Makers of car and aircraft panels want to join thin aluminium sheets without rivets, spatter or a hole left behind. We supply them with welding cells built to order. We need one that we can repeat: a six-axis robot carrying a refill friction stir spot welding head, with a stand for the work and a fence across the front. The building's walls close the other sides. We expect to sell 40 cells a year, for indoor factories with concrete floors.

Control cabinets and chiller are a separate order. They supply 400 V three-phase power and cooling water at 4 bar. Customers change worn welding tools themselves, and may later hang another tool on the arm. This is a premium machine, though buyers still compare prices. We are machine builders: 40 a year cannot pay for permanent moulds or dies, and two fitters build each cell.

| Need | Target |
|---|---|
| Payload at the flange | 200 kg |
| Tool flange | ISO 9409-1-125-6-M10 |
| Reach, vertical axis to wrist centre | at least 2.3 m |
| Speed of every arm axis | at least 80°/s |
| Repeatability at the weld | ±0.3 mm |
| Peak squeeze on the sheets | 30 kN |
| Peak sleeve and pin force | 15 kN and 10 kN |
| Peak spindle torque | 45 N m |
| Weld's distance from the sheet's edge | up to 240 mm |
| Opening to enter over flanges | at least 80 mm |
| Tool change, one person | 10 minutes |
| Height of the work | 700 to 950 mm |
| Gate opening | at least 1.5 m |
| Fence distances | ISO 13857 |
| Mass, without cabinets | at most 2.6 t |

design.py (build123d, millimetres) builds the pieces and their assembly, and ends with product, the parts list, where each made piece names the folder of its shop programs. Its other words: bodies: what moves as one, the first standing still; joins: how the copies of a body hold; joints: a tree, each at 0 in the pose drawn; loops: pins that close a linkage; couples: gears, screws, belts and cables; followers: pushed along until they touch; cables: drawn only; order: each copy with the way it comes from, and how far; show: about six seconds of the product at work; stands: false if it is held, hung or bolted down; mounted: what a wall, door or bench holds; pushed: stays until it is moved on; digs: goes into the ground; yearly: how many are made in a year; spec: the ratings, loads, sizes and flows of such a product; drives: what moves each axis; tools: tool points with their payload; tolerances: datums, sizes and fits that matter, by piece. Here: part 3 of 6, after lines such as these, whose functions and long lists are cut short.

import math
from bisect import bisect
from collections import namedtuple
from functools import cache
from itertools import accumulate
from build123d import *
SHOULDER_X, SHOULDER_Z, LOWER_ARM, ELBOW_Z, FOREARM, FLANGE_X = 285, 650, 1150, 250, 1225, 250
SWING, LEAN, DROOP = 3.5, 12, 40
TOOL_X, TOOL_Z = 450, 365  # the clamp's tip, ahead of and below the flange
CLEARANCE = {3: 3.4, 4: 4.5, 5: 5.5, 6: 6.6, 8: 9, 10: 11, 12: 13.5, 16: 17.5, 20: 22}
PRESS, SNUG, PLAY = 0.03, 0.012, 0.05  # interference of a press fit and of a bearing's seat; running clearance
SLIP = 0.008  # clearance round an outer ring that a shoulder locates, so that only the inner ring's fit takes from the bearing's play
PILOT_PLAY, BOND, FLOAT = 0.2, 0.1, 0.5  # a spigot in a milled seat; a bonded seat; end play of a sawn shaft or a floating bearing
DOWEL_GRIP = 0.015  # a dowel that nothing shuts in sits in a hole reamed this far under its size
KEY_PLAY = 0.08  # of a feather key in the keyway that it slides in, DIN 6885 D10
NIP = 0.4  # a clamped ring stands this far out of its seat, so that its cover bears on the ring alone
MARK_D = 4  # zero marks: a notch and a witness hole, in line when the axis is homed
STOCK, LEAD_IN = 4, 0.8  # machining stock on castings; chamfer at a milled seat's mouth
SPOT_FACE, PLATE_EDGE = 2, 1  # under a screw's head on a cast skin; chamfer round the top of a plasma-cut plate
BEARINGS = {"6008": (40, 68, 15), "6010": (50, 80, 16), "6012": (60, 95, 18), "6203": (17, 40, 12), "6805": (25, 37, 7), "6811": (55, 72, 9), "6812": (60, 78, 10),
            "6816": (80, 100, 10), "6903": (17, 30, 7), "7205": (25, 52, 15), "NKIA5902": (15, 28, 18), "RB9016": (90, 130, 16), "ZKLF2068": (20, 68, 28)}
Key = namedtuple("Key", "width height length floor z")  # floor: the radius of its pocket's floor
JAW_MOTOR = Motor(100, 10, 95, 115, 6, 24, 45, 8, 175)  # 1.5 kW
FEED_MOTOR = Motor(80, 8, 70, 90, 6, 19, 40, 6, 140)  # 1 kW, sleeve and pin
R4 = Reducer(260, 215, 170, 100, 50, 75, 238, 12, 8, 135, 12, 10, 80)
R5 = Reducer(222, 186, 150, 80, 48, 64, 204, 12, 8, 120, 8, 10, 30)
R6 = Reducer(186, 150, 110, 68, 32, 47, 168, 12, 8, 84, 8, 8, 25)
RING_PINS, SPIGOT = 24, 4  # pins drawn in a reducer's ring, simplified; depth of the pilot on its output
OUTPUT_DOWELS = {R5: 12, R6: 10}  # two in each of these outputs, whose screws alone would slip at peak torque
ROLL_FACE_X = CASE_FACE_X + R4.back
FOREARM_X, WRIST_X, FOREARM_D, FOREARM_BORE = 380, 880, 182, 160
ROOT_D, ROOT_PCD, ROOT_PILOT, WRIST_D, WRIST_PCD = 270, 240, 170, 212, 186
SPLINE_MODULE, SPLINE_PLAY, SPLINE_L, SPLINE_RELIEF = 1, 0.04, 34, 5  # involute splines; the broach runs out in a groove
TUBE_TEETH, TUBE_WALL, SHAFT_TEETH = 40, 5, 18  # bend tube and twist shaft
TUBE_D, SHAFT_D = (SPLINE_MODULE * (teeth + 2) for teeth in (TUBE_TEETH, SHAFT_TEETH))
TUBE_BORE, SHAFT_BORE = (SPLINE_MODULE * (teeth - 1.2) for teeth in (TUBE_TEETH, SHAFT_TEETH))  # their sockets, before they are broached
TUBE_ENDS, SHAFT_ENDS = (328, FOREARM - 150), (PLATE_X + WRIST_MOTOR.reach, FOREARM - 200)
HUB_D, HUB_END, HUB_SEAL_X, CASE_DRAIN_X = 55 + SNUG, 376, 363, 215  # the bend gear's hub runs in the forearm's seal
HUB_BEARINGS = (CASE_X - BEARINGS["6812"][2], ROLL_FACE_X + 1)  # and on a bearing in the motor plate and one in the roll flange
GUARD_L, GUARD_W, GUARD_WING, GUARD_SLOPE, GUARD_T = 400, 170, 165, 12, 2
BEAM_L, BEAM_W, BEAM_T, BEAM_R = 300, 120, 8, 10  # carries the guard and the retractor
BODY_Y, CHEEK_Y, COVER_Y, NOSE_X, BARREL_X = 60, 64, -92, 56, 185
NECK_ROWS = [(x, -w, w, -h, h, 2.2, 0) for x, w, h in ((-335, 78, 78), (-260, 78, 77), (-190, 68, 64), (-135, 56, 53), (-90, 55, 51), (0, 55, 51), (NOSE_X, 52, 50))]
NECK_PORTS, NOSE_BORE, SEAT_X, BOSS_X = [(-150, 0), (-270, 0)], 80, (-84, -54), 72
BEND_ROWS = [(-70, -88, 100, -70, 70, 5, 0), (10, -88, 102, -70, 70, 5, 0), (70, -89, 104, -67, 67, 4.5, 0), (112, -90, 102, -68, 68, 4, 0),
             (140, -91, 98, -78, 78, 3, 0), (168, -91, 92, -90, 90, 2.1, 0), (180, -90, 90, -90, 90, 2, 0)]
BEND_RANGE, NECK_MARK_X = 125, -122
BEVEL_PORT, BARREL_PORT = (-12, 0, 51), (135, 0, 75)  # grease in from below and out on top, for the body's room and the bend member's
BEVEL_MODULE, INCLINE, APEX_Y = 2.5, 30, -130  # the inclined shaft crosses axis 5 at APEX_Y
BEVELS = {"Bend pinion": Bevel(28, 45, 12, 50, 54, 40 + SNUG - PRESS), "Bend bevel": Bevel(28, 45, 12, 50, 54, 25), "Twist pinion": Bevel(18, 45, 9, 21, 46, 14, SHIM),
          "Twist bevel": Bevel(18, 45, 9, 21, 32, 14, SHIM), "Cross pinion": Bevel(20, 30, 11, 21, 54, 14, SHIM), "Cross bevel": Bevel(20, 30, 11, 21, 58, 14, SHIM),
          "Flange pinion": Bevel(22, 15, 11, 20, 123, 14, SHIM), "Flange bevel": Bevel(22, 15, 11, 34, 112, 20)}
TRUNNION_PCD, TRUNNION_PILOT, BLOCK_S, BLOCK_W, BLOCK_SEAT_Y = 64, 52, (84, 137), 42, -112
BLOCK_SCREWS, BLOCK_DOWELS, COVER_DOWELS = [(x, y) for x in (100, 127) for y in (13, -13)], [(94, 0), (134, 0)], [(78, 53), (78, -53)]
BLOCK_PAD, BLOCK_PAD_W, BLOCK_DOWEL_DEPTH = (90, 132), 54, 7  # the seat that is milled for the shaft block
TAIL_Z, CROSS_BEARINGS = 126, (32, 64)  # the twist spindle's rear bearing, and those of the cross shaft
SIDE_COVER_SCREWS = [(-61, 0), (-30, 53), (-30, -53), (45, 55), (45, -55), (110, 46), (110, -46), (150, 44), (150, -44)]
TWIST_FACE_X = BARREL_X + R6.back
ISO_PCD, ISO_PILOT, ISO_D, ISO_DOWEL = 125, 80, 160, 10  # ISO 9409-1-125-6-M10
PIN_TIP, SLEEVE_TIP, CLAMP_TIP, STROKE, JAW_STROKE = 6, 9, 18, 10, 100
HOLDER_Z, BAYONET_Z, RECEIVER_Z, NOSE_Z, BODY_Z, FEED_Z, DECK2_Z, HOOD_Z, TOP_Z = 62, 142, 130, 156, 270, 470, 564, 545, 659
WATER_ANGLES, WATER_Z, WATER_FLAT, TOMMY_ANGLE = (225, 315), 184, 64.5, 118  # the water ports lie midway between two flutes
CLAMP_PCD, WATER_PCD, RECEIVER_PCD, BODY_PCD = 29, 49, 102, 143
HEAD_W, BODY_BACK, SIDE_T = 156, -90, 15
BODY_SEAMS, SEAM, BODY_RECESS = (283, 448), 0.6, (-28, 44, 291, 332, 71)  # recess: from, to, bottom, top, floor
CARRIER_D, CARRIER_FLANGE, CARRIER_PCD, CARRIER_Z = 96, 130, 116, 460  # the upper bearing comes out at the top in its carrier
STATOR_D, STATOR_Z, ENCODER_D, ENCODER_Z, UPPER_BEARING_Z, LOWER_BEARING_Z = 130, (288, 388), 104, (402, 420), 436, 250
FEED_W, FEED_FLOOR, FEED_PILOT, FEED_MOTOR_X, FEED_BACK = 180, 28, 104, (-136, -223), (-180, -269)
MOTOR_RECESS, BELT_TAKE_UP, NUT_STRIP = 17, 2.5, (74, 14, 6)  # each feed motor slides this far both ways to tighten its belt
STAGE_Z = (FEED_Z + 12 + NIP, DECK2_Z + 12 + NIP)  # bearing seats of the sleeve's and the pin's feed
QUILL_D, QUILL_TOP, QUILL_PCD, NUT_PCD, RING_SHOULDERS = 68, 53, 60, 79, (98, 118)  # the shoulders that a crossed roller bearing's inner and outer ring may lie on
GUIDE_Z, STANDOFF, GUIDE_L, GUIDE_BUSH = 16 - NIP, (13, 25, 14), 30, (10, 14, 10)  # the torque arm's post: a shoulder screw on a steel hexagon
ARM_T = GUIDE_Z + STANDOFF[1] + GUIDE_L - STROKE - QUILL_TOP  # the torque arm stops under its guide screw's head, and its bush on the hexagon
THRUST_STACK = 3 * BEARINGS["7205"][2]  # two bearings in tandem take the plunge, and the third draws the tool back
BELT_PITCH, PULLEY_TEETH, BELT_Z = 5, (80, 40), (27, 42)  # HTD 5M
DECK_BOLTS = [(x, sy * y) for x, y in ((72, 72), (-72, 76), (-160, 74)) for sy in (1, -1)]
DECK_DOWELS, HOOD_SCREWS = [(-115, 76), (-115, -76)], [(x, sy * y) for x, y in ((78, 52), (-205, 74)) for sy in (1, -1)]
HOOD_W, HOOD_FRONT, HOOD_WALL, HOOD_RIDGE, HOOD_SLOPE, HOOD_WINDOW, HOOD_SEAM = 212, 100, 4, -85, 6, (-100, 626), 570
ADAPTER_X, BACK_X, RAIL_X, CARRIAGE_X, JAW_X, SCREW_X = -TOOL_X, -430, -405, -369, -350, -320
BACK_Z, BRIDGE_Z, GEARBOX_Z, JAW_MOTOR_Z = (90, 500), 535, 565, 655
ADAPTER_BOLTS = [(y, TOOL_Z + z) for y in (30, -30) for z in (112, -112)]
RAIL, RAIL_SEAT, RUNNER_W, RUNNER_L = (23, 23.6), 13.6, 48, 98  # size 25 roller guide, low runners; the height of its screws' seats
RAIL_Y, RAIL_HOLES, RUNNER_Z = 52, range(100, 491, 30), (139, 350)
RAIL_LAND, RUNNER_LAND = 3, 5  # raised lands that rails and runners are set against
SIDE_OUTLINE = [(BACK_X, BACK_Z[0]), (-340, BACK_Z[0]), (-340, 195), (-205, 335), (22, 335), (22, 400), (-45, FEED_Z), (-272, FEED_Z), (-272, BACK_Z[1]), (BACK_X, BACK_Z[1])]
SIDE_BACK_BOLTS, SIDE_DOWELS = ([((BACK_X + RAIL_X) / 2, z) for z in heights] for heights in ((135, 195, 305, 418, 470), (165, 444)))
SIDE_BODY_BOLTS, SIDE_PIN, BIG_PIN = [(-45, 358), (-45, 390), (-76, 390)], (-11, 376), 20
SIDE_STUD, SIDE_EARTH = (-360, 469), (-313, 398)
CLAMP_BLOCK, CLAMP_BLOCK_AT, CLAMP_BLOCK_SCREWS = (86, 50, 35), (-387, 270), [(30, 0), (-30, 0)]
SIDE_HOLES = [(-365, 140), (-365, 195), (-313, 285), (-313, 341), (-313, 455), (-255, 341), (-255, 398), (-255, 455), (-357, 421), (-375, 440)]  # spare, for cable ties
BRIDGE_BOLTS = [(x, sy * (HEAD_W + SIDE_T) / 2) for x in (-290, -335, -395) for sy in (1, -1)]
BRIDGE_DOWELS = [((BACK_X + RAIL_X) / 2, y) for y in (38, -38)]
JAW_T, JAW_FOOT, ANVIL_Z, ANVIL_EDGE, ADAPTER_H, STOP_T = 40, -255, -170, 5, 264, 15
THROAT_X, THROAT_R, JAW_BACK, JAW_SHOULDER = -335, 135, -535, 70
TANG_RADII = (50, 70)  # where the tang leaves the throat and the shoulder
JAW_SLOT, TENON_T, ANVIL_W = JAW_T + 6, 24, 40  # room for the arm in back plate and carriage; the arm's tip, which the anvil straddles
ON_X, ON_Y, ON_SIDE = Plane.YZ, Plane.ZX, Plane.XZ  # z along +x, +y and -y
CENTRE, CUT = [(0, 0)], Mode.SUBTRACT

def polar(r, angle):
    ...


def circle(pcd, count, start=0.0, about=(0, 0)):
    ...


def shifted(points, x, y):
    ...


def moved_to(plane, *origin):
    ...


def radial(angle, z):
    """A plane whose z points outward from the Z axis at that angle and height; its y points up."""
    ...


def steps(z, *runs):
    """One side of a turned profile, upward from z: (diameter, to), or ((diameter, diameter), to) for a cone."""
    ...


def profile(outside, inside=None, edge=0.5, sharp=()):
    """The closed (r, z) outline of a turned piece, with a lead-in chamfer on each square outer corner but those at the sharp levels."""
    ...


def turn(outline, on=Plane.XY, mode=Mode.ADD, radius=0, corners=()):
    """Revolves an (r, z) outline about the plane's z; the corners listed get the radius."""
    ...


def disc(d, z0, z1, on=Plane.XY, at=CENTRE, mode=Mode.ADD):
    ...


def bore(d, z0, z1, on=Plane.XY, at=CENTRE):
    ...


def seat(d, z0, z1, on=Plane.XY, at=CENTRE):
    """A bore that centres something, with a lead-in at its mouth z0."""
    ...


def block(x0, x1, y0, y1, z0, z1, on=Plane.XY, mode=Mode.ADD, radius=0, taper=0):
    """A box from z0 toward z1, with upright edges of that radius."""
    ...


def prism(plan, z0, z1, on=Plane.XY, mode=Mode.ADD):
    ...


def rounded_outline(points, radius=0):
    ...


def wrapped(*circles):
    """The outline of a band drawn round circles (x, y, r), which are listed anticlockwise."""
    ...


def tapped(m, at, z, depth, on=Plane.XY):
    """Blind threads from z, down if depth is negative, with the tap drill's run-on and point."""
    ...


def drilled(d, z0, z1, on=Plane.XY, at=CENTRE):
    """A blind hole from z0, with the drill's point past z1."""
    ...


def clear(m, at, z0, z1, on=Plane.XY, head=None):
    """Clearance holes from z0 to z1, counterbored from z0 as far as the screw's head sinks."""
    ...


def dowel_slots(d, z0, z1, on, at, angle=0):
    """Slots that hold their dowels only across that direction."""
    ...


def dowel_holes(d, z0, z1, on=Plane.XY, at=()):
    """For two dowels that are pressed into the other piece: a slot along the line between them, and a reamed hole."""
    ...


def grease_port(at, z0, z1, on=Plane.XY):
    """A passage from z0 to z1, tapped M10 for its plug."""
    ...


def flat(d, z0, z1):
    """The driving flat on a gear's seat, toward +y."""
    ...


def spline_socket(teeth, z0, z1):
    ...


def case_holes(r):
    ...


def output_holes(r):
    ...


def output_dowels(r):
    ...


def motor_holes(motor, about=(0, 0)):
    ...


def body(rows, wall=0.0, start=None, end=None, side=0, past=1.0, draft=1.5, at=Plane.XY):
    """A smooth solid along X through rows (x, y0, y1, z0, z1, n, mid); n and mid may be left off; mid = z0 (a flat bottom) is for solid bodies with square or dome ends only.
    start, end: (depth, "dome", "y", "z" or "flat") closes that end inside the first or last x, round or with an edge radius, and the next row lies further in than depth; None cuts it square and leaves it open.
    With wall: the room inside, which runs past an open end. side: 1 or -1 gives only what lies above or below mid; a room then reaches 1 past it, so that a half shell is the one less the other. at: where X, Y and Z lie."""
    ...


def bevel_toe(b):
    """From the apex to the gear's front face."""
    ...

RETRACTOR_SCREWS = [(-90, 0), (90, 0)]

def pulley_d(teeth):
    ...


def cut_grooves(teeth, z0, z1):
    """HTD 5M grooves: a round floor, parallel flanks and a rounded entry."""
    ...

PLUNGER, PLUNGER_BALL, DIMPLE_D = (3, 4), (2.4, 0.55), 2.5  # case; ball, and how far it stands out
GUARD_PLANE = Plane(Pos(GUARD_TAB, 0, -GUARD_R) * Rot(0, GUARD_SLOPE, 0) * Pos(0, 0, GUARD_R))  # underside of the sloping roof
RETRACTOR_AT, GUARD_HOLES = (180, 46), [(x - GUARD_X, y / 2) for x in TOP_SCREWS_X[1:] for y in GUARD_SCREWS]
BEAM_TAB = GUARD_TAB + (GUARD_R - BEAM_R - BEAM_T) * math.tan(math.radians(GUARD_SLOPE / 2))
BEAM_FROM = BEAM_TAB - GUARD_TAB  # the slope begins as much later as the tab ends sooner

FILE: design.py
def make_guard_beam():
    """A plate bent to lie under the guard's tab and roof."""
    with BuildPart() as beam:
        block(0, BEAM_TAB, -BEAM_W / 2, BEAM_W / 2, -BEAM_T, 0)
        with BuildSketch(moved_to(ON_X, BEAM_TAB, 0, -BEAM_T / 2)):
            Rectangle(BEAM_W, BEAM_T)
        revolve(axis=Axis((BEAM_TAB, 0, -BEAM_T - BEAM_R), (0, 1, 0)), revolution_arc=GUARD_SLOPE)
        block(-BEAM_FROM, BEAM_L, -BEAM_W / 2, BEAM_W / 2, -BEAM_T, 0, GUARD_PLANE)
        clear(8, GUARD_HOLES, -BEAM_T, 0)
        clear(6, shifted(RETRACTOR_SCREWS, *RETRACTOR_AT), -BEAM_T, 0, GUARD_PLANE)
    return beam.part


# ================================================================ forearm
ROLL_FLANGE = profile(steps(ROLL_FACE_X - SPIGOT, (ROOT_D, FOREARM_X), (ROOT_PILOT - PLAY, FOREARM_X + 5)),
                      steps(ROLL_FACE_X - SPIGOT, (R4.carrier, ROLL_FACE_X), (BEARINGS["6811"][1] + SLIP, HUB_BEARINGS[1] + BEARINGS["6811"][2] + FLOAT), (67, HUB_SEAL_X), (70, ROLL_FACE_X + 22), (155, FOREARM_X + 5)), 1)
ROOT_T, WRIST_T = 22, 20


def head_seat(pcd, z, on=Plane.XY):
    """A cast flange's back, turned flat under a ring of M10 heads."""
    turn([(pcd / 2 - 9, z), (pcd / 2 + 20, z), (pcd / 2 + 20, z + 8), (pcd / 2 - 9, z + 8)], on, CUT)


def make_roll_flange():
    with BuildPart() as flange:
        turn(ROLL_FLANGE)
        clear(R4.out_m, output_holes(R4), ROLL_FACE_X, ROLL_FACE_X + 22)
        bore(10, ROLL_FACE_X - SPIGOT, FOREARM_X, at=circle(ROOT_PCD, 12))
        drilled(MARK_D, ROOT_D / 2, ROOT_D / 2 - 4, radial(0, ROLL_FACE_X + 4))
    return flange.part


@cache
def forearm_shape():
    with BuildPart() as shape:
        turn([(0, FOREARM_X - STOCK), (ROOT_D / 2, FOREARM_X - STOCK), (ROOT_D / 2, FOREARM_X + ROOT_T + 2), (106, FOREARM_X + ROOT_T + 4), (FOREARM_D / 2, FOREARM_X + 120),
              (FOREARM_D / 2, WRIST_X - 100), (WRIST_D / 2, WRIST_X - 70), (WRIST_D / 2, WRIST_X + STOCK), (0, WRIST_X + STOCK)], radius=8, corners=[3, 4, 5, 6])
    return shape.part


@cache
def forearm_hollow():
    with BuildPart() as hollow:
        turn(profile(steps(FOREARM_X - 30, (FOREARM_BORE, WRIST_X - 60), ((FOREARM_BORE, FOREARM_BORE - 2 * STOCK), WRIST_X - 40), (FOREARM_BORE - 2 * STOCK, WRIST_X + 30)), edge=0))
    return hollow.part


def make_forearm():
    with BuildPart() as forearm:
        add(forearm_shape())
        add(forearm_hollow(), mode=CUT)
        bore(ROOT_D + 2, FOREARM_X - STOCK, FOREARM_X)
        seat(ROOT_PILOT, FOREARM_X, FOREARM_X + 8)
        bore(ROOT_D, WRIST_X, WRIST_X + STOCK)
        seat(FOREARM_BORE, WRIST_X, WRIST_X - 8)
        head_seat(ROOT_PCD, FOREARM_X + ROOT_T)
        clear(10, circle(ROOT_PCD, 12), FOREARM_X, FOREARM_X + ROOT_T)
        tapped(10, circle(WRIST_PCD, 10, 18), WRIST_X, -24)
    return forearm.part


# ================================================================ wrist
REAR_X, DOWEL_DEPTH = WRIST_X - FOREARM, OUTPUT_DOWELS[R5] + 2
INCLINED = Plane((0, APEX_Y, 0), x_dir=(*polar(1, INCLINE + 90), 0), z_dir=(*polar(1, INCLINE), 0))


@cache
def wrist_body_shape():
    with BuildPart() as shape:
        add(body(NECK_ROWS))
        turn([(0, REAR_X - 5 - STOCK), (FOREARM_BORE / 2 + STOCK, REAR_X - 5 - STOCK), (FOREARM_BORE / 2 + STOCK + 1, REAR_X - STOCK), (WRIST_D / 2, REAR_X - STOCK),
              (WRIST_D / 2, REAR_X + WRIST_T + 2), (70, REAR_X + WRIST_T + 6), (0, REAR_X + WRIST_T + 6)], ON_X)
        turn([(0, 14), (44, 14), (R5.carrier / 2 + 2, 36), (R5.carrier / 2 + 2, BODY_Y + STOCK), (0, BODY_Y + STOCK)], ON_Y, radius=6, corners=[2])
        disc(88, 10, BODY_Y + STOCK, ON_SIDE)
    return shape.part


@cache
def wrist_body_hollow():
    with BuildPart() as hollow:
        turn(profile(steps(REAR_X - 40, (128, -270), ((128, 78), -150), (78, -112), ((78, 60), -100), (60, SEAT_X[1] + 2), ((60, 76), SEAT_X[1] + 6), (76, NOSE_X + 40)), edge=0), ON_X)
        disc(NOSE_BORE - 4, 0, BODY_Y + 30, ON_Y)
        disc(TRUNNION_PILOT - 6, 0, BODY_Y + 30, ON_SIDE)
    return hollow.part

def make_wrist_body():
    with BuildPart() as wrist:
        add(wrist_body_shape())
        add(wrist_body_hollow(), mode=CUT)
        bore(WRIST_D + 2, REAR_X - 20, REAR_X - 5, ON_X)
        turn(profile(steps(REAR_X - 5, (WRIST_D + 2, REAR_X)), steps(REAR_X - 5, (FOREARM_BORE - PLAY, REAR_X)), 0), ON_X, CUT)
        head_seat(WRIST_PCD, REAR_X + WRIST_T, ON_X)
        clear(10, circle(WRIST_PCD, 10, 18), REAR_X, REAR_X + WRIST_T, ON_X)
        bore(WRIST_D, BOSS_X, BOSS_X + 10, ON_X)
        bore(NOSE_BORE + 2 * LEAD_IN, NOSE_X, BOSS_X, ON_X)
        seat(NOSE_BORE, NOSE_X, SEAT_X[1] + 6, ON_X)
        bore(BEARINGS["6008"][1] - SNUG, SEAT_X[0], 0, ON_X)
        bore(R5.carrier + 10, BODY_Y, BODY_Y + STOCK, ON_Y)
        seat(NOSE_BORE, BODY_Y, 20, ON_Y)
        tapped(R5.out_m, output_holes(R5), BODY_Y, -19, ON_Y)
        bore(100, BODY_Y, BODY_Y + STOCK, ON_SIDE)
        seat(TRUNNION_PILOT, BODY_Y, 20, ON_SIDE)
        tapped(6, circle(TRUNNION_PCD, 6, 30), BODY_Y, -12, ON_SIDE)
        bore(10, -90, 90, ON_SIDE, NECK_PORTS)  # they hold the casting on the mill, and are plugged
        bore(10, -BODY_Y, BODY_Y, at=[BEVEL_PORT[:2]])
        dowel_slots(OUTPUT_DOWELS[R5], BODY_Y, BODY_Y - DOWEL_DEPTH, ON_Y, output_dowels(R5))  # the spigot centres, and the dowels only drive
        drilled(MARK_D, BODY_Y, BODY_Y - 9, ON_Y, [(0, NECK_MARK_X)])
    return wrist.part


# The two spindles' z runs rearward from the wrist's centre, the cross shaft's outward along axis 5.
# Each shaft finds its socket by a funnel, one after the other: the twist spindle's tail enters the tube, the tube its socket, and last the twist shaft.
TUBE_SOCKET, SHAFT_SOCKET = (FOREARM - TUBE_ENDS[1], 196), (FOREARM - SHAFT_ENDS[1], 234)  # floor and mouth
NOSE_SEAT = 30.02  # the bend pinion, pressed on over it, closes this seat by 0.013
BEND_SPINDLE = profile(steps(28, (40 + SNUG, -SEAT_X[0]), (48, 140), (56, TUBE_SOCKET[1])),
                       steps(28, (NOSE_SEAT, 60), (26, 66), (32, TAIL_Z - PLAY), (37 + SLIP, TAIL_Z + 8), (38, TUBE_SOCKET[0]), (TUBE_D + 2, TUBE_SOCKET[0] + SPLINE_RELIEF),
                             (TUBE_BORE, TUBE_SOCKET[1] - 10), ((TUBE_BORE, 52), TUBE_SOCKET[1])), sharp=[66])
TWIST_SPINDLE = profile(steps(18, (14 + PRESS, 46), (17 + SNUG, 60), (21, TAIL_Z - 1), (25 + SNUG, TAIL_Z + 7), (29, SHAFT_SOCKET[1] - 4), ((29, 26.5), SHAFT_SOCKET[1])),
                        steps(18, (0, SHAFT_SOCKET[0]), (SHAFT_BORE, SHAFT_SOCKET[0] + FLOAT), (SHAFT_D + 1, SHAFT_SOCKET[0] + SPLINE_RELIEF), (SHAFT_BORE, SHAFT_SOCKET[1] - 4), ((SHAFT_BORE, 25), SHAFT_SOCKET[1])))
CROSS_END = round(-APEX_Y - bevel_toe(BEVELS["Cross pinion"]) + 0.05, 1)
CROSS_SHAFT = profile(steps(18, (14 + PRESS, CROSS_BEARINGS[0]), (17 + SNUG, CROSS_BEARINGS[0] + 12), (22, CROSS_BEARINGS[1]), (17 + SNUG, 76), (14 - 0.02, CROSS_END)))
INCLINED_SHAFT = profile(steps(35, (14 + PRESS, 58), (19, BLOCK_S[0]), (15 + SNUG, BLOCK_S[1]), (14 + PRESS, 166)), edge=0.3)
TRUNNION = profile(steps(CROSS_BEARINGS[0], (48, 50), (TRUNNION_PILOT - PLAY, BODY_Y), (86, 66), (80 + SNUG, 77)),
                   steps(CROSS_BEARINGS[0], (40 + SLIP, CROSS_BEARINGS[0] + 12), (35, CROSS_BEARINGS[1]), (40 + SLIP, 77)))


def make_bend_spindle():
    with BuildPart() as spindle:
        turn(BEND_SPINDLE)
        flat(40, 28, -SEAT_X[1])
        spline_socket(TUBE_TEETH, TUBE_SOCKET[0] + SPLINE_RELIEF / 2, TUBE_SOCKET[1])
    return spindle.part


def make_twist_spindle():
    with BuildPart() as spindle:
        turn(TWIST_SPINDLE)
        flat(14, 18, 46)
        spline_socket(SHAFT_TEETH, SHAFT_SOCKET[0] + SPLINE_RELIEF / 2, SHAFT_SOCKET[1])
    return spindle.part


def make_cross_shaft():
    with BuildPart() as shaft:
        turn(CROSS_SHAFT)
        flat(14, 18, CROSS_BEARINGS[0])
        flat(14, 76, CROSS_END)
        tapped(5, CENTRE, CROSS_END, -13)
    return shaft.part


def make_inclined_shaft():
    with BuildPart() as shaft:
        turn(INCLINED_SHAFT)
        flat(14, 35, 58)
        flat(14, BLOCK_S[1], 166)
    return shaft.part


def make_trunnion():
    with BuildPart() as trunnion:
        turn(TRUNNION)
        clear(6, circle(TRUNNION_PCD, 6, 30), 77, BODY_Y, head=70)
    return trunnion.part


def side_cover_outline(less=0):
    return wrapped((0, 0, 70 - less), (156, -32, 22 - less), (156, 32, 22 - less))


@cache
def bend_member_shape():
    with BuildPart() as shape:
        add(body(BEND_ROWS, start=(70, "y")))
        turn(profile(steps(150, ((160, R6.flange), 166), (R6.flange, BARREL_X + STOCK)), edge=0), ON_X)
        disc(R5.flange, CHEEK_Y, BODY_Y + R5.front + STOCK, ON_Y)
        prism(side_cover_outline(-1), CHEEK_Y, STOCK - COVER_Y, ON_SIDE)
    return shape.part


@cache
def bend_member_hollow():
    with BuildPart() as hollow:
        # the fork: room for the wrist body, and for its neck at both ends of the bend
        turn([(0, -CHEEK_Y), (52, -CHEEK_Y), (100, -36), (100, CHEEK_Y), (0, CHEEK_Y)], ON_Y)
        for way in (1, -1):
            on = Plane(Rot(0, way * (180 - BEND_RANGE), 0) * ON_X.location)
            block(-CHEEK_Y, CHEEK_Y, way * 60, -way * 180, 0, 135, on, radius=56)
        block(-110, 20, -CHEEK_Y, CHEEK_Y, -130, 130)
        disc(R5.pilot - 2 * STOCK, CHEEK_Y - 1, 130, ON_Y)
        disc(BEARINGS["6816"][1] - 2 * STOCK, CHEEK_Y - 1, 120, ON_SIDE)
        # the grease room: inclined shaft, flange bevels and reducer
        prism(rounded_outline([(30, -120), (163, -120), (163, 34), (112, 34), (112, -37), (60, -68), (52, -79), (30, -79)], 4), -25, 25)
        prism(rounded_outline([(116, -120), (163, -120), (163, 34), (116, 34)], 4), -34, 34)
        disc(R6.pilot - 2 * STOCK, 158, BARREL_X + 30, ON_X)
    return hollow.part


def make_bend_member():
    with BuildPart() as member:
        add(bend_member_shape())
        add(bend_member_hollow(), mode=CUT)
        bore(R6.flange + 10, BARREL_X, BARREL_X + STOCK, ON_X)
        seat(R6.pilot, BARREL_X, TWIST_FACE_X - R6.length - 2, ON_X)
        tapped(R6.case_m, case_holes(R6), BARREL_X, -12, ON_X)
        bore(R5.flange + 10, BODY_Y + R5.front, BODY_Y + R5.front + STOCK, ON_Y)
        seat(R5.pilot, BODY_Y + R5.front, CHEEK_Y, ON_Y)
        bore(R5.case_m, CHEEK_Y, BODY_Y + R5.front, ON_Y, bend_flange_holes()[1])
        tapped(R5.case_m, bend_flange_holes()[0], BODY_Y + R5.front, -18, ON_Y)
        block(-90, 200, -90, 90, -COVER_Y, STOCK - COVER_Y, ON_SIDE, CUT)
        seat(BEARINGS["6816"][1] - SNUG, -COVER_Y, 66 - FLOAT, ON_SIDE)
        bore(6, CHEEK_Y - 1, -COVER_Y, ON_SIDE, SIDE_COVER_SCREWS[:3])
        tapped(6, SIDE_COVER_SCREWS[3:], -COVER_Y, -12, ON_SIDE)
        bore(6 - DOWEL_GRIP, -COVER_Y, -COVER_Y - 10, ON_SIDE, COVER_DOWELS)
        for side in (1, -1):
            grease_port([BARREL_PORT[:2]], side * (BARREL_PORT[2] + 4), side * 30)
        drilled(MARK_D, -R5.flange / 2, 4 - R5.flange / 2, ON_X, [(CHEEK_Y + 8, 0)])
    return member.part


def bend_flange_holes():
    """The blind ones toward the bridge, and those that run through the cheek."""
    return [p for p in case_holes(R5) if p[1] > 0], [p for p in case_holes(R5) if p[1] < 0]


SIDE_COVER_T, SIDE_COVER_ROOF, SIDE_COVER_DOME, BLOCK_PAD_Z = 11, 33, 50, COVER_Y - BLOCK_SEAT_Y  # heights over the joint


def drafted(plan, z0, z1, mode=Mode.ADD, slope=0.1):
    """A loft from the band round the circles at z0 to a narrower one at z1."""
    less = abs(z1 - z0) * slope
    loft([wrapped(*plan).moved(Pos(0, 0, z0)), wrapped(*[(x, y, r - less) for x, y, r in plan]).moved(Pos(0, 0, z1))], mode=mode)


@cache
def side_cover_shape():
    with BuildPart() as shape:
        drafted([(0, 0, 70), (156, -32, 22), (156, 32, 22)], -3, SIDE_COVER_T, slope=0.04)
        drafted([(0, 0, 52), (140, 0, 36)], SIDE_COVER_T, SIDE_COVER_ROOF, slope=0.15)
        drafted([(0, 0, 47), (28, 0, 44)], SIDE_COVER_ROOF, SIDE_COVER_DOME, slope=0.15)
        fillet(shape.edges().group_by(Axis.Z)[-1], 6)
    return shape.part


@cache
def side_cover_hollow():
    with BuildPart() as hollow:
        drafted([(0, 0, 40), (132, 0, 28)], -3, -18)
        drafted([(0, 0, 40), (132, 0, 28)], -3, BLOCK_PAD_Z - 3, slope=0.02)
        drafted([(0, 0, 38), (28, 0, 36)], 10, SIDE_COVER_DOME - 7, slope=0.05)
    return hollow.part


def make_side_cover():
    with BuildPart() as cover:
        add(side_cover_shape())
        add(side_cover_hollow(), mode=CUT)
        block(-80, 190, -80, 80, -3, 0, mode=CUT)
        clear(6, SIDE_COVER_SCREWS, SIDE_COVER_T, 0, head=SIDE_COVER_T - SPOT_FACE)
        clear(6, BLOCK_SCREWS, SIDE_COVER_ROOF, 0, head=SIDE_COVER_ROOF - SPOT_FACE)
        prism(wrapped(*[(x, 0, BLOCK_PAD_W / 2) for x in BLOCK_PAD]), 0, BLOCK_PAD_Z, mode=CUT)
        dowel_holes(6, BLOCK_PAD_Z, BLOCK_PAD_Z + BLOCK_DOWEL_DEPTH, at=BLOCK_DOWELS)
        dowel_holes(6, 0, SIDE_COVER_T, at=COVER_DOWELS)
    return cover.part


BLOCK_FOOT = Plane(INCLINED.location.inverse() * ON_SIDE.location)
BLOCK_BORE, BLOCK_SEAT, BLOCK_FLOORS = 24, BEARINGS["NKIA5902"][1] + SLIP, (BLOCK_S[0] + BEARINGS["NKIA5902"][2], BLOCK_S[1] - BEARINGS["NKIA5902"][2])


def make_shaft_block():
    """In the inclined shaft's own frame; its slanted foot stands on the side cover. Its bearings' needles lie outward, and bear 3.6 kN of their 13.6 at peak torque."""
    half = BLOCK_W / 2
    foot = lambda s: (BLOCK_SEAT_Y - APEX_Y - s * math.sin(math.radians(INCLINE))) / math.cos(math.radians(INCLINE))
    with BuildPart() as holder:
        prism(rounded_outline([(foot(BLOCK_S[0]), BLOCK_S[0]), (half, BLOCK_S[0]), (half, BLOCK_S[1]), (foot(BLOCK_S[1]), BLOCK_S[1])]), -half, half, ON_SIDE)
        bore(BLOCK_BORE, *BLOCK_S)
        for mouth, floor in zip(BLOCK_S, BLOCK_FLOORS):
            seat(BLOCK_SEAT, mouth, floor)
        tapped(6, BLOCK_SCREWS, -BLOCK_SEAT_Y, -15, BLOCK_FOOT)
        bore(6 - DOWEL_GRIP, -BLOCK_SEAT_Y, -BLOCK_SEAT_Y - 8, BLOCK_FOOT, BLOCK_DOWELS)
    return holder.part


REDUCER_COVER = profile(steps(0, (R5.flange, 9), (R5.pilot + 4, 23), ((R5.pilot + 4, 150), 29)), steps(0, (R5.pilot, 21), (0, 29)))
COVER_PORTS = circle(R5.out_pcd, 2, 180 / R5.out_n + DROOP)  # grease in and out, over two of the holes in the reducer's end wall
TOOL_FLANGE = profile(steps(TWIST_FACE_X - SPIGOT, (ISO_D, FLANGE_X)), steps(TWIST_FACE_X - SPIGOT, (R6.carrier, TWIST_FACE_X), (0, FLANGE_X - 8), (ISO_PILOT, FLANGE_X)), 1)


def make_reducer_cover():
    with BuildPart() as cover:
        turn(REDUCER_COVER)
        clear(R5.case_m, case_holes(R5), 0, 9)
        bore(10, 21, 29, at=COVER_PORTS)
    return cover.part


def make_tool_flange():
    with BuildPart() as flange:
        turn(TOOL_FLANGE)
        clear(R6.out_m, output_holes(R6), FLANGE_X, TWIST_FACE_X, head=FLANGE_X - 13)
        bore(10, TWIST_FACE_X - SPIGOT, FLANGE_X, at=circle(ISO_PCD, 6))
        bore(ISO_DOWEL, FLANGE_X - 12, FLANGE_X, at=[(0, ISO_PCD / 2)])
        dowel_slots(OUTPUT_DOWELS[R6], TWIST_FACE_X, FLANGE_X, Plane.XY, output_dowels(R6))
        drilled(MARK_D, ISO_D / 2, ISO_D / 2 - 4, radial(90, TWIST_FACE_X + 2))
    return flange.part


# ================================================================ tool cartridge
HOLDER_D, TAB_R, TAB_W, SOCKET_Z, BAYONET_TURN = 57, 35.5, 9, 156, 45
TAB_ROOTS = 3  # a slot also passes the radii that the mill leaves at a tab's root
TAB_T, TAB_PLAY, SEAL_RECESS = 6, 0.08, 0.75  # the clamp holder's tabs and their room in the receiver; its port seals stay squeezed when it hangs on them
CLAMP_NOTCH = 6  # the lower clamp's screws lie in notches that are open to its rim
SHORT_TAB = 1.5  # one tab and its slot are shorter, so that the clamp holder goes in only with its waterways in line
SLEEVE_DETENTS, PIN_DETENTS = circle(25.4, 2, 90), circle(9, 2, -BAYONET_TURN / 2)  # ball plungers in the sockets' roofs keep both bayonets turned home
LOWER_CLAMP = profile(steps(0, (CLAMP_TIP, HOLDER_Z - 5), (38, HOLDER_Z), (18 - PLAY, HOLDER_Z + 3)), steps(0, (SLEEVE_TIP, 18), (13.5, HOLDER_Z + 3)), 0.3, [18])
CLAMP_HOLDER = profile(steps(HOLDER_Z, ((38, 54 - PLAY), 122), (54 - PLAY, 126), (45, 131), (54 - PLAY, 134), (HOLDER_D, BAYONET_Z - TAB_T), (2 * TAB_R, BAYONET_Z)),
                       steps(HOLDER_Z, (18, 84), (31, 129), (41, BAYONET_Z)), 0.3, [84])
WATER_BAND = profile(steps(122, (HOLDER_D, 134)), steps(122, (54, 134)), 0.3)
SLEEVE = profile(steps(0, (SLEEVE_TIP - PLAY, 30), (13, 88), (17, 96), (12.4, 98.5), (14, 108)), steps(0, (PIN_TIP, 34), (9.5, 108)), 0.2, [34])
SLEEVE_HOLDER = profile(steps(96, (22, 112), (29, 147), (35, 152)), steps(96, (14, 112), (14.5, 134), (21, 152)), 0.3)
PIN = profile(steps(0, (PIN_TIP - PLAY, 55), (9, 131), (14, SOCKET_Z - 7), (13, SOCKET_Z - 5.4), (14, SOCKET_Z - 3.6), (13, SOCKET_Z - 2), (14, SOCKET_Z), (7, SOCKET_Z + 5), (14, SOCKET_Z + 13)), edge=0.2)


def leave_tabs(core, width, z0, z1, turned=0):
    """Mills a collar away but for four tabs."""
    with BuildSketch(Plane.XY.offset(z0)) as waste:
        Circle(60)
        Circle(core / 2, mode=CUT)
        for angle in (0, 90):
            Rectangle(130, width, rotation=angle + turned, mode=CUT)
    extrude(waste.sketch, amount=z1 - z0, mode=CUT)


def cut_slots(reach, width, z0, z1, turned=0, corner=1.6, short=0):
    """Four slots; the first may be shorter."""
    on = Plane(Rot(0, 0, turned))
    block(-reach, reach - short, -width / 2, width / 2, z0, z1, on, CUT, corner)
    block(-width / 2, width / 2, -reach, reach, z0, z1, on, CUT, corner)


def dimples(at, z):
    """A drill's point, for a detent's ball."""
    with Locations(*[(x, y, z - 0.15 * DIMPLE_D) for x, y in at]):
        Cone(0, DIMPLE_D / 2, 0.3 * DIMPLE_D, mode=CUT)


def sleeve_dimples():
    return circle(2 * math.hypot(*SLEEVE_DETENTS[0]), 4, BAYONET_TURN)


def water_ports():
    return circle(WATER_PCD, 3, 90)


def make_lower_clamp():
    with BuildPart() as clamp:
        turn(LOWER_CLAMP)
        with BuildSketch(Plane.XY.offset(HOLDER_Z - 5)):
            with PolarLocations(CLAMP_PCD / 2 + CLAMP_NOTCH / 2, 3):
                SlotCenterToCenter(CLAMP_NOTCH, CLEARANCE[4])
        extrude(amount=5, mode=CUT)
        bore(3, HOLDER_Z - 5, HOLDER_Z, at=circle(CLAMP_PCD, 3, 60))
        bore(3.5, -10, 10, radial(0, 12))
    return clamp.part


def make_clamp_holder():
    with BuildPart() as holder:
        turn(CLAMP_HOLDER)
        leave_tabs(HOLDER_D, TAB_W, BAYONET_Z - TAB_T, BAYONET_Z, BAYONET_TURN)
        block(TAB_R - SHORT_TAB, TAB_R + 1, -TAB_W, TAB_W, BAYONET_Z - TAB_T, BAYONET_Z, Plane(Rot(0, 0, BAYONET_TURN)), CUT)
        for angle in (0, 90, 180, 270):  # spanner flats
            block(-20, 20, -40, 0, 21.5, 30, radial(angle, 102), CUT)
        tapped(4, circle(CLAMP_PCD, 3), HOLDER_Z, 9)
        bore(3, BAYONET_Z, 131, at=water_ports())
        bore(5, BAYONET_Z - SEAL_RECESS, BAYONET_Z, at=water_ports())
    return holder.part


def make_water_band():
    with BuildPart() as band:
        turn(WATER_BAND)
    return band.part


def make_sleeve():
    with BuildPart() as sleeve:
        turn(SLEEVE)
    return sleeve.part


def make_sleeve_holder():
    with BuildPart() as holder:
        turn(SLEEVE_HOLDER)
        leave_tabs(29, 6, 147, 152, BAYONET_TURN)
        dimples(sleeve_dimples(), 152)
    return holder.part


def make_pin():
    with BuildPart() as pin:
        turn(PIN)
        with BuildSketch(Plane.XY.offset(SOCKET_Z + 5)):
            Circle(10)
            SlotOverall(13.9, 8, mode=CUT)
        extrude(amount=8, mode=CUT)
        dimples(PIN_DETENTS, SOCKET_Z + 13)
    return pin.part


# ================================================================ spindle
# The spindle turns clockwise, seen from above: that drives the tabs and the pin's head against their slots' ends, and tightens the sleeve.
OUTER_KEY, INNER_KEY = Key(8, 7, 32, 16, 276), Key(6, 6, 32, 6.5, 200)  # two of each, hardened
SHAFT_Z, LOWER_BUSH, UPPER_BUSH = (228, UPPER_BEARING_Z + 16), (40, 48, 20), (32, 36, 20)  # the outer spindle slides in a bronze bush at each end of the shaft
WIPER, WIPER_Z = (40, 52, 7), 215  # in the nose
GREASE_Z, CROSS_HOLE_Z, NIPPLE, NIPPLE_GRIP = 200, 252, (6, 7.5), 0.08  # grease goes in through the nose's back, up the inner keys and out to the outer ones
NIPPLE_PORT, CROSS_HOLE, NOSE_PORT = radial(180 - BAYONET_TURN, GREASE_Z), radial(90, CROSS_HOLE_Z), radial(180, GREASE_Z)
SLEEVE_SEAT, SEAT_Z, CAP_T, CAP_PCD, SHAFT_NUT = 118, LOWER_BEARING_Z - 6, 5, 106, (60, 80, 14)  # the locating bearing is clamped in a steel sleeve
CAP_Z = LOWER_BEARING_Z + BEARINGS["6012"][2]
SLEEVE_TOP, PIN_TOP = (z + QUILL_TOP for z in STAGE_Z)  # where their thrust bearings end
NOSE_D, FLUTE_D, RECEIVER_BOSS, RECEIVER_STEP, SCALLOP_D = 134, 16, 106, 149, 14
RECEIVER_TOP = NOSE_Z + 2.8  # the spigot stays clear of its seat's floor, so that the flange alone bears
RECEIVER = profile(steps(RECEIVER_Z, ((RECEIVER_BOSS - 4, RECEIVER_BOSS), RECEIVER_Z + 2), (RECEIVER_BOSS, RECEIVER_STEP), ((NOSE_D - 4, NOSE_D), RECEIVER_STEP + 2), (NOSE_D, NOSE_Z), (64 - PLAY, RECEIVER_TOP)),
                   steps(RECEIVER_Z, (HOLDER_D + 0.1, BAYONET_Z - TAB_T - TAB_PLAY), (2 * TAB_R + 1, BAYONET_Z), (41, RECEIVER_TOP)))
NOSE = profile(steps(NOSE_Z, (NOSE_D, BODY_Z - 30), (HEAD_W, BODY_Z), (STATOR_D - PILOT_PLAY, BODY_Z + 5)),
               steps(NOSE_Z, (64, NOSE_Z + 3), (41, WIPER_Z), (WIPER[1], WIPER_Z + WIPER[2]), (86, SEAT_Z), (SLEEVE_SEAT, BODY_Z + 5)), 1)
BEARING_SLEEVE = profile(steps(SEAT_Z, (SLEEVE_SEAT - 0.02, CAP_Z - NIP)), steps(SEAT_Z, (86, LOWER_BEARING_Z), (95 - SNUG, CAP_Z - NIP)))
SHAFT_THREAD = (LOWER_BEARING_Z - SHAFT_NUT[2] - 2, LOWER_BEARING_Z - 1)
SPINDLE_SHAFT = profile(steps(SHAFT_Z[0], (57, SHAFT_THREAD[0]), (SHAFT_NUT[0], SHAFT_THREAD[1]), (57, SHAFT_THREAD[1] + 4), (60 + SNUG, CAP_Z), (68, STATOR_Z[0] + 12), (60 - BOND, STATOR_Z[1] - 2),
                              (55 - BOND, UPPER_BEARING_Z), (50 + SNUG, SHAFT_Z[1])),
                        steps(SHAFT_Z[0], (LOWER_BUSH[1], SHAFT_Z[0] + LOWER_BUSH[2]), (41, 310), (34, SHAFT_Z[1] - UPPER_BUSH[2]), (UPPER_BUSH[1], SHAFT_Z[1])), sharp=[310])
INNER_BORE_END = 258
OUTER_SPINDLE = profile(steps(BAYONET_Z - 1, (40 - PLAY, 296), (32 - PLAY, SLEEVE_TOP - THRUST_STACK), (25 + SNUG, SLEEVE_TOP - 2), (22.8, SLEEVE_TOP + 1), (25, SLEEVE_TOP + 9)),
                        steps(BAYONET_Z - 1, (29.1, 152), (20, INNER_BORE_END), (16, SLEEVE_TOP + 9)), sharp=[INNER_BORE_END])
INNER_SPINDLE = profile(steps(SOCKET_Z + 0.1, (20 - PLAY, GREASE_Z - 6), (19, 222), (20 - PLAY, 236), (15 - PLAY, PIN_TOP - 12)), edge=0.3)
PIN_BUSH = profile(steps(PIN_TOP - THRUST_STACK - 8, (32, PIN_TOP - THRUST_STACK), (25 + SNUG, PIN_TOP - 2), (22.8, PIN_TOP + 1), (25, PIN_TOP + 9)),
                   steps(PIN_TOP - THRUST_STACK - 8, (15, PIN_TOP - 12), (CLEARANCE[8], PIN_TOP - 2), (15, PIN_TOP + 9)), sharp=[PIN_TOP - 12])
BEARING_CARRIER = profile(steps(UPPER_BEARING_Z - 5, (CARRIER_D - PLAY, CARRIER_Z), (CARRIER_FLANGE, FEED_Z - 0.5), (FEED_PILOT - PILOT_PLAY, FEED_Z + 3)),
                          steps(UPPER_BEARING_Z - 5, (73, UPPER_BEARING_Z - FLOAT), (80 + SLIP, UPPER_BEARING_Z + 18), (81, FEED_Z + 3)))
WATER_PORTS = [Plane(radial(angle, WATER_Z).location * Pos(polar(WATER_PCD / 2, way - angle)[1], 0, WATER_FLAT)) for angle, way in zip(WATER_ANGLES, (210, 330))]  # each aims at its waterway
WATER_DEPTH = WATER_FLAT - polar(WATER_PCD / 2, 15)[0]
STOP_PIN_R = 33  # the clamp's tabs end their turn on four pins, and the tommy screw goes in behind one tab
STOP_PINS = circle(2 * STOP_PIN_R, 4, BAYONET_TURN + math.degrees(math.asin((TAB_W + 5 + PLAY) / 2 / STOP_PIN_R)))


def make_receiver():
    with BuildPart() as receiver:
        turn(RECEIVER)
        cut_slots(TAB_R + 0.5, TAB_W + TAB_ROOTS, RECEIVER_Z, BAYONET_Z - TAB_T, short=SHORT_TAB)
        clear(6, circle(RECEIVER_PCD, 4, 45), RECEIVER_STEP, NOSE_Z)
        bore(SCALLOP_D, RECEIVER_Z, RECEIVER_STEP, at=circle(RECEIVER_PCD, 4, 45))
        bore(FLUTE_D, RECEIVER_STEP, NOSE_Z, at=circle(BODY_PCD, 8, 22.5))
        bore(3, BAYONET_Z, RECEIVER_TOP, at=water_ports())
        bore(5, NOSE_Z + 2.2, RECEIVER_TOP, at=water_ports())
        bore(5 - DOWEL_GRIP, RECEIVER_Z, RECEIVER_Z + 21, at=STOP_PINS)
        bore(6, 30, 70, radial(TOMMY_ANGLE, BAYONET_Z - 3))
    return receiver.part


def make_nose():
    with BuildPart() as nose:
        turn(NOSE)
        bore(FLUTE_D, NOSE_Z, BODY_Z - 30, at=circle(BODY_PCD, 8, 22.5))
        clear(6, circle(BODY_PCD, 8, 22.5), BODY_Z - 30, BODY_Z)
        tapped(6, circle(RECEIVER_PCD, 4, 45), NOSE_Z, 15)
        tapped(5, circle(CAP_PCD, 6), SEAT_Z, -13)
        grease_port(CENTRE, NOSE_D / 2, 10, NOSE_PORT)
        drilled(3, NOSE_Z, WATER_Z + 3, at=water_ports()[1:])  # the third port ends blind against this face
        for angle, port in zip(WATER_ANGLES, WATER_PORTS):  # a flat for the fitting's seal, M8 x 1, and on to the waterway
            block(WATER_FLAT, NOSE_D, -20, 20, NOSE_Z, WATER_Z + 12, Plane(Rot(0, 0, angle)), CUT)
            bore(8, 0, -11, port)
            drilled(7, 0, -14, port)
            drilled(4, 0, -WATER_DEPTH, port)
    return nose.part


def make_bearing_sleeve():
    with BuildPart() as sleeve:
        turn(BEARING_SLEEVE)
        clear(5, circle(CAP_PCD, 6), SEAT_Z, CAP_Z)
    return sleeve.part


def make_bearing_cap():
    with BuildPart() as cap:
        disc(SLEEVE_SEAT - 1, CAP_Z, CAP_Z + CAP_T)
        bore(86, CAP_Z, CAP_Z + CAP_T)
        clear(5, circle(CAP_PCD, 6), CAP_Z, CAP_Z + CAP_T)
    return cap.part


def body_outline(less=0):
    return wrapped((0, 0, HEAD_W / 2 - less), (BODY_BACK + 6, HEAD_W / 2 - 6, 6 - less), (BODY_BACK + 6, 6 - HEAD_W / 2, 6 - less))


def feed_screws():
    return circle(BODY_PCD, 8, 22.5)


LEAD_PORTS = [radial(45, z) for z in (286, 427)]  # sockets for the spindle motor and its resolver


def make_spindle_body():
    with BuildPart() as housing:
        prism(body_outline(SEAM), BODY_Z, FEED_Z)
        prism(body_outline(), *BODY_SEAMS)
        block(*BODY_RECESS[:4], -BODY_RECESS[4], -HEAD_W, ON_SIDE, CUT, radius=5)
        seat(STATOR_D, BODY_Z, STATOR_Z[1])
        bore(ENCODER_D, STATOR_Z[1], ENCODER_Z[1])
        bore(CARRIER_FLANGE + 0.5, CARRIER_Z, FEED_Z)
        seat(CARRIER_D, CARRIER_Z, ENCODER_Z[1])
        tapped(5, circle(CARRIER_PCD, 4), CARRIER_Z, -14)
        tapped(6, feed_screws(), BODY_Z, 14)
        tapped(6, feed_screws(), FEED_Z, -16)
        for side in (1, -1):
            tapped(10, SIDE_BODY_BOLTS, side * HEAD_W / 2, -side * 17.5, ON_SIDE)
        bore(BIG_PIN - DOWEL_GRIP, -HEAD_W, HEAD_W, ON_SIDE, [SIDE_PIN])
        for port in LEAD_PORTS:
            bore(16, HEAD_W / 2 + 1, 30, port)
    return housing.part


def make_bearing_carrier():
    with BuildPart() as carrier:
        turn(BEARING_CARRIER)
        clear(5, circle(CARRIER_PCD, 4), FEED_Z, CARRIER_Z, head=CARRIER_Z + 4)
    return carrier.part


def keyway_end(key, travel):
    return key.z + key.length / 2 + travel + 2


def keyway_floor(key):
    return key.floor + key.height + 0.3


def keyways(key, start, travel):
    """Two opposite ones, for keys that slide so far."""
    block(-keyway_floor(key), keyway_floor(key), -(key.width + KEY_PLAY) / 2, (key.width + KEY_PLAY) / 2, start, keyway_end(key, travel), mode=CUT)


def make_spindle_shaft():
    with BuildPart() as shaft:
        turn(SPINDLE_SHAFT)
        keyways(OUTER_KEY, SHAFT_Z[0], STROKE)
    return shaft.part


def key_pocket(key, angle):
    with BuildSketch(radial(angle, key.z).offset(key.floor)) as pocket:
        SlotOverall(key.length, key.width, rotation=90)
    extrude(pocket.sketch, amount=10, mode=CUT)


RELIEF = 3.7  # lets the mill run out at a slot's end, so that the end is flat


def bayonet_window(back, end, z0, z1, lower_relief):
    """The leg of an L-shaped slot that runs round the spindle, seen from outside; its end at +x drives the tool."""
    with BuildSketch() as window:
        Polygon((back, z0), (end, z0), (end, z1), (back, z1), align=None)
        fillet(window.vertices().group_by(Axis.X)[0], 1.6)
        with Locations((end - RELIEF / 2, z1), lower_relief):
            Circle(RELIEF / 2)
    return window.sketch


TAB_WINDOW, TAB_WINDOW_FLOOR = bayonet_window(-11, 3, 147 - PLAY, 152, (3 - RELIEF / 2, 147 - PLAY)), 9
HEAD_WINDOW = bayonet_window(-5.7, 4, SOCKET_Z + 5 - PLAY, SOCKET_Z + 13, (4, SOCKET_Z + 5 - PLAY + RELIEF / 2))
PIN_SOCKET = (8.2, 3)  # width, and the centres of its round ends


def make_outer_spindle():
    with BuildPart() as spindle:
        turn(OUTER_SPINDLE)
        cut_slots(17.7, 6 + TAB_ROOTS, BAYONET_Z - 1, 152, -BAYONET_TURN, 2.6)
        for angle in (0, 90, 180, 270):
            prism(TAB_WINDOW, TAB_WINDOW_FLOOR, 21, radial(angle, 0), CUT)
        for angle in (0, 180):
            key_pocket(OUTER_KEY, angle)
        bore(PLUNGER[0] - DOWEL_GRIP, 152, 152.5 + PLUNGER[1], at=SLEEVE_DETENTS)
        keyways(INNER_KEY, 152, 2 * STROKE)
        bore(NIPPLE[0], 0, 20, NIPPLE_PORT)
        bore(3, 0, 20, CROSS_HOLE)
    return spindle.part


def make_inner_spindle():
    with BuildPart() as spindle:
        turn(INNER_SPINDLE)
        with BuildSketch(Plane.XY.offset(SOCKET_Z)):
            SlotCenterToCenter(2 * PIN_SOCKET[1], PIN_SOCKET[0], rotation=-BAYONET_TURN)
        extrude(amount=13, mode=CUT)
        for angle in (0, 180):
            prism(HEAD_WINDOW, 0, 11, radial(angle, 0), CUT)
            key_pocket(INNER_KEY, angle)
        bore(PLUNGER[0] - DOWEL_GRIP, SOCKET_Z + 13, SOCKET_Z + 13.5 + PLUNGER[1], at=PIN_DETENTS)
        tapped(8, CENTRE, PIN_TOP - 12, -13)
    return spindle.part


def make_pin_bush():
    """The inner spindle's end bears on its wall; one screw through the wall draws the pin back."""
    with BuildPart() as bush:
        turn(PIN_BUSH)
    return bush.part


# ================================================================ sleeve and pin feeds
GUIDE_AT, RELIEF_Z = (-74, 0), 7  # the floor is relieved under the bearing's rollers and inner ring, down to this height
NUT_PULLEY = profile(steps(16, (RING_SHOULDERS[0], BELT_Z[0]), (pulley_d(PULLEY_TEETH[0]), BELT_Z[1])), steps(16, (90, 34 + NIP), (QUILL_D + 2, BELT_Z[1])))


def feed_outline(back):
    half = FEED_W / 2
    return rounded_outline([(half, 14 - half), (half, half - 14), (half - 14, half), (back, half), (back, -half), (half - 14, -half)], 6)


def feed_floor(z, motor_x):
    """Seat of the nut's bearing, and the slots that the motor slides in underneath."""
    seat(BEARINGS["RB9016"][1] + 2 * PLAY, z + FEED_FLOOR, z + 12 + NIP)
    bore(RING_SHOULDERS[1], z + RELIEF_Z, z + 12 + NIP)
    bore(FEED_PILOT, z, z + RELIEF_Z)
    bore(8, z, z + FEED_FLOOR, at=[GUIDE_AT])
    block(motor_x - 70, motor_x + 48, -45, 45, z, z + MOTOR_RECESS, mode=CUT, radius=11)
    with BuildSketch(Plane.XY.offset(z)) as slots:
        with Locations((motor_x, 0)):
            SlotCenterToCenter(2 * BELT_TAKE_UP, FEED_MOTOR.pilot + PILOT_PLAY)
        with Locations(*motor_holes(FEED_MOTOR, (motor_x, 0))):
            SlotCenterToCenter(2 * BELT_TAKE_UP, CLEARANCE[FEED_MOTOR.m])
    extrude(slots.sketch, amount=FEED_FLOOR, mode=CUT)


def make_nut_strip():
    length, width, thick = NUT_STRIP
    with BuildPart() as strip:
        block(-length / 2, length / 2, -width / 2, width / 2, 0, thick, radius=3)
        bore(FEED_MOTOR.m, 0, thick, at=[(x, 0) for x, _ in motor_holes(FEED_MOTOR)[:2]])
    return strip.part


def make_feed_block():
    with BuildPart() as feed:
        prism(feed_outline(FEED_BACK[0]), FEED_Z, DECK2_Z)
        prism(wrapped((0, 0, 84), (FEED_MOTOR_X[0] + 14, 0, 52)), FEED_Z + FEED_FLOOR, DECK2_Z, mode=CUT)
        block(FEED_BACK[0], FEED_MOTOR_X[0], -44, 44, FEED_Z + FEED_FLOOR, DECK2_Z, mode=CUT)
        feed_floor(FEED_Z, FEED_MOTOR_X[0])
        clear(6, feed_screws(), FEED_Z, FEED_Z + FEED_FLOOR)
        tapped(8, DECK_BOLTS, DECK2_Z, -20)
        bore(8 - DOWEL_GRIP, DECK2_Z - 12, DECK2_Z, at=DECK_DOWELS)
    return feed.part

def make_feed_deck():
    top = DECK2_Z + FEED_FLOOR
    with BuildPart() as deck:
        prism(feed_outline(FEED_BACK[1] + HOOD_WALL + 1), DECK2_Z, top)
        feed_floor(DECK2_Z, FEED_MOTOR_X[1])
        bore(6, DECK2_Z, top, at=feed_screws())
        clear(8, DECK_BOLTS, top, DECK2_Z, head=top - 10)
        dowel_holes(8, DECK2_Z, top, at=DECK_DOWELS)
        tapped(5, HOOD_SCREWS, top, -12)
    return deck.part


def make_retainer():
    with BuildPart() as ring:
        prism(wrapped((0, 0, 83), (*GUIDE_AT, 14)), 16, 21)
        bore(RING_SHOULDERS[1], 16, 21)
        clear(6, feed_screws(), 16, 21)
        bore(STANDOFF[0] + 3, 16, 21, at=[GUIDE_AT])
    return ring.part


def make_nut_pulley():
    with BuildPart() as pulley:
        turn(NUT_PULLEY)
        cut_grooves(PULLEY_TEETH[0], *BELT_Z)
        clear(4, circle(NUT_PCD, 6), BELT_Z[1], 34, head=BELT_Z[1] - 4.5)
    return pulley.part


def make_torque_arm():
    with BuildPart() as arm:
        prism(wrapped((0, 0, 37), (*GUIDE_AT, 12)), QUILL_TOP, QUILL_TOP + ARM_T)
        bore(45, QUILL_TOP, QUILL_TOP + ARM_T)
        bore(GUIDE_BUSH[1], QUILL_TOP, QUILL_TOP + ARM_T, at=[GUIDE_AT])
        clear(4, circle(QUILL_PCD, 6, 30), QUILL_TOP + ARM_T, QUILL_TOP, head=QUILL_TOP + ARM_T - 4.5)
    return arm.part


def hood_outline(less, z):
    half, front, back = HOOD_W / 2 - less, HOOD_FRONT - less, FEED_BACK[1] + less
    corner = 24 - 0.6 * less
    return rounded_outline([(front, corner - half), (front, half - corner), (front - corner, half), (-130, half), (back, half - 11), (back, 11 - half), (-130, -half), (front - corner, -half)], 3).moved(Pos(0, 0, z))


def hood_shape(less):
    """The top housing's outside, or with less the room in it; its roof falls toward the rear."""
    with BuildPart() as shape:
        loft([hood_outline(less, HOOD_Z), hood_outline(less, TOP_Z - 12 - less / 2), hood_outline(12 + less / 2, TOP_Z - less)], ruled=True)
        split(bisect_by=Plane(Pos(HOOD_RIDGE, 0, TOP_Z - less) * Rot(0, -HOOD_SLOPE, 0)), keep=Keep.BOTTOM)
    return shape.part


def make_top_housing():
    deck, outside, inside = DECK2_Z + FEED_FLOOR, hood_outline(-1, 0), hood_outline(0.8, 0)
    with BuildPart() as hood:
        add(hood_shape(0))
        add(hood_shape(HOOD_WALL), mode=CUT)
        for side in (1, -1):  # windows beside the pin's belt
            block(FEED_BACK[1] - 30, HOOD_WINDOW[0], HOOD_Z - 30, HOOD_WINDOW[1], side * 120, side * 60, ON_SIDE, CUT, radius=22)
        block(FEED_BACK[1], -200, -70, 70, HOOD_Z, deck + 1, mode=CUT)
        disc(17, deck, TOP_Z, at=HOOD_SCREWS)
        add(hood_shape(0), mode=Mode.INTERSECT)
        bore(5.5, deck, TOP_Z, at=HOOD_SCREWS)
        bore(11, deck + 6, TOP_Z, at=HOOD_SCREWS)
        with BuildSketch(Plane.XY.offset(HOOD_SEAM)) as seam:
            add(outside)
            add(inside, mode=CUT)
        extrude(seam.sketch, amount=1.2, mode=CUT)
    return hood.part


# ================================================================ frame and jaw
FRAME_DOWELS = [(0, TOOL_Z + 95), (0, TOOL_Z - 95)]
STOP_SCREWS = [((BACK_X + RAIL_X) / 2, y) for y in (40, 68)]
ARM_SLOT_END, ROOT_SLOT_END = JAW_SHOULDER + JAW_STROKE + 12, JAW_SHOULDER + TANG_RADII[1] + 12
STOOL_SCREWS, STOOL_BACK = [(SCREW_X + x, y) for x in (22, -22) for y in (60, -60)], SCREW_X - JAW_MOTOR.square / 2
STRIP_PLATE_SCREWS = [(60, BRIDGE_Z + z) for z in (8, 22)]


def make_wrist_adapter():
    with BuildPart() as adapter:
        block(-HEAD_W / 2, HEAD_W / 2, -ADAPTER_H / 2, ADAPTER_H / 2, 0, BACK_X - ADAPTER_X, radius=12)
        disc(ISO_PILOT - PLAY, -SPIGOT, 0)
        clear(10, circle(ISO_PCD, 6), BACK_X - ADAPTER_X, 0, head=9)
        clear(12, shifted(ADAPTER_BOLTS, 0, -TOOL_Z), 0, BACK_X - ADAPTER_X)
        bore(8 - DOWEL_GRIP, 0, BACK_X - ADAPTER_X, at=shifted(FRAME_DOWELS, 0, -TOOL_Z))
        bore(ISO_DOWEL, 0, BACK_X - ADAPTER_X, at=[(0, ISO_PCD / 2)])
    return adapter.part


def rail_screws():
    return [(y, z) for y in (RAIL_Y, -RAIL_Y) for z in RAIL_HOLES]


def make_back_plate():
    """Of steel, for the rails' screws: at the jaw's peak each upper runner pulls 23 kN on four M6, which are tightened to 12 kN each."""
    land = RAIL_X + RAIL_LAND
    with BuildPart() as plate:
        block(BACK_X, RAIL_X, -HEAD_W / 2, HEAD_W / 2, *BACK_Z)
        block(RAIL_X, land, RAIL[0] / 2 - RAIL_Y, RAIL_Y - RAIL[0] / 2, *BACK_Z)
        block(-JAW_SLOT / 2, JAW_SLOT / 2, 0, ARM_SLOT_END, BACK_X, land, ON_X, CUT, radius=11)  # the anvil arm rises through here
        bore(12, BACK_X, land, ON_X, ADAPTER_BOLTS)
        dowel_holes(8, BACK_X, land, ON_X, at=FRAME_DOWELS)
        bore(8 - DOWEL_GRIP, BACK_Z[1], BACK_Z[1] - 12, at=BRIDGE_DOWELS)
        tapped(6, rail_screws(), RAIL_X, -13, ON_X)
        for side in (1, -1):
            tapped(10, SIDE_BACK_BOLTS, side * HEAD_W / 2, -side * 16, ON_SIDE)
            bore(12 - DOWEL_GRIP, side * HEAD_W / 2, side * (HEAD_W / 2 - 17), ON_SIDE, SIDE_DOWELS)
            tapped(8, [(x, side * y) for x, y in STOP_SCREWS], BACK_Z[0], 17)
    return plate.part


def make_side_plate():
    with BuildPart() as plate:
        prism(rounded_outline(SIDE_OUTLINE, 10), 0, SIDE_T)
        clear(10, SIDE_BACK_BOLTS + SIDE_BODY_BOLTS, 0, SIDE_T)
        bore(BIG_PIN, 0, SIDE_T, at=[SIDE_PIN])
        dowel_holes(12, 0, SIDE_T, at=SIDE_DOWELS)
        bore(9, 0, SIDE_T, at=SIDE_HOLES)
        bore(8, 0, SIDE_T, at=[SIDE_STUD, *shifted(CLAMP_BLOCK_SCREWS, *CLAMP_BLOCK_AT)])
        bore(6, 0, SIDE_T, at=[SIDE_EARTH])
        tapped(8, [(SIDE_T / 2, x) for x, y in BRIDGE_BOLTS if y > 0], BACK_Z[1], -18, ON_Y)
    return plate.part


def make_clamp_block():
    length, width, high = CLAMP_BLOCK
    with BuildPart() as riser:
        block(-length / 2, length / 2, -width / 2, width / 2, 0, high)
        clear(8, CLAMP_BLOCK_SCREWS, high, 0, head=17)
        tapped(8, CENTRE, high, -12)
    return riser.part
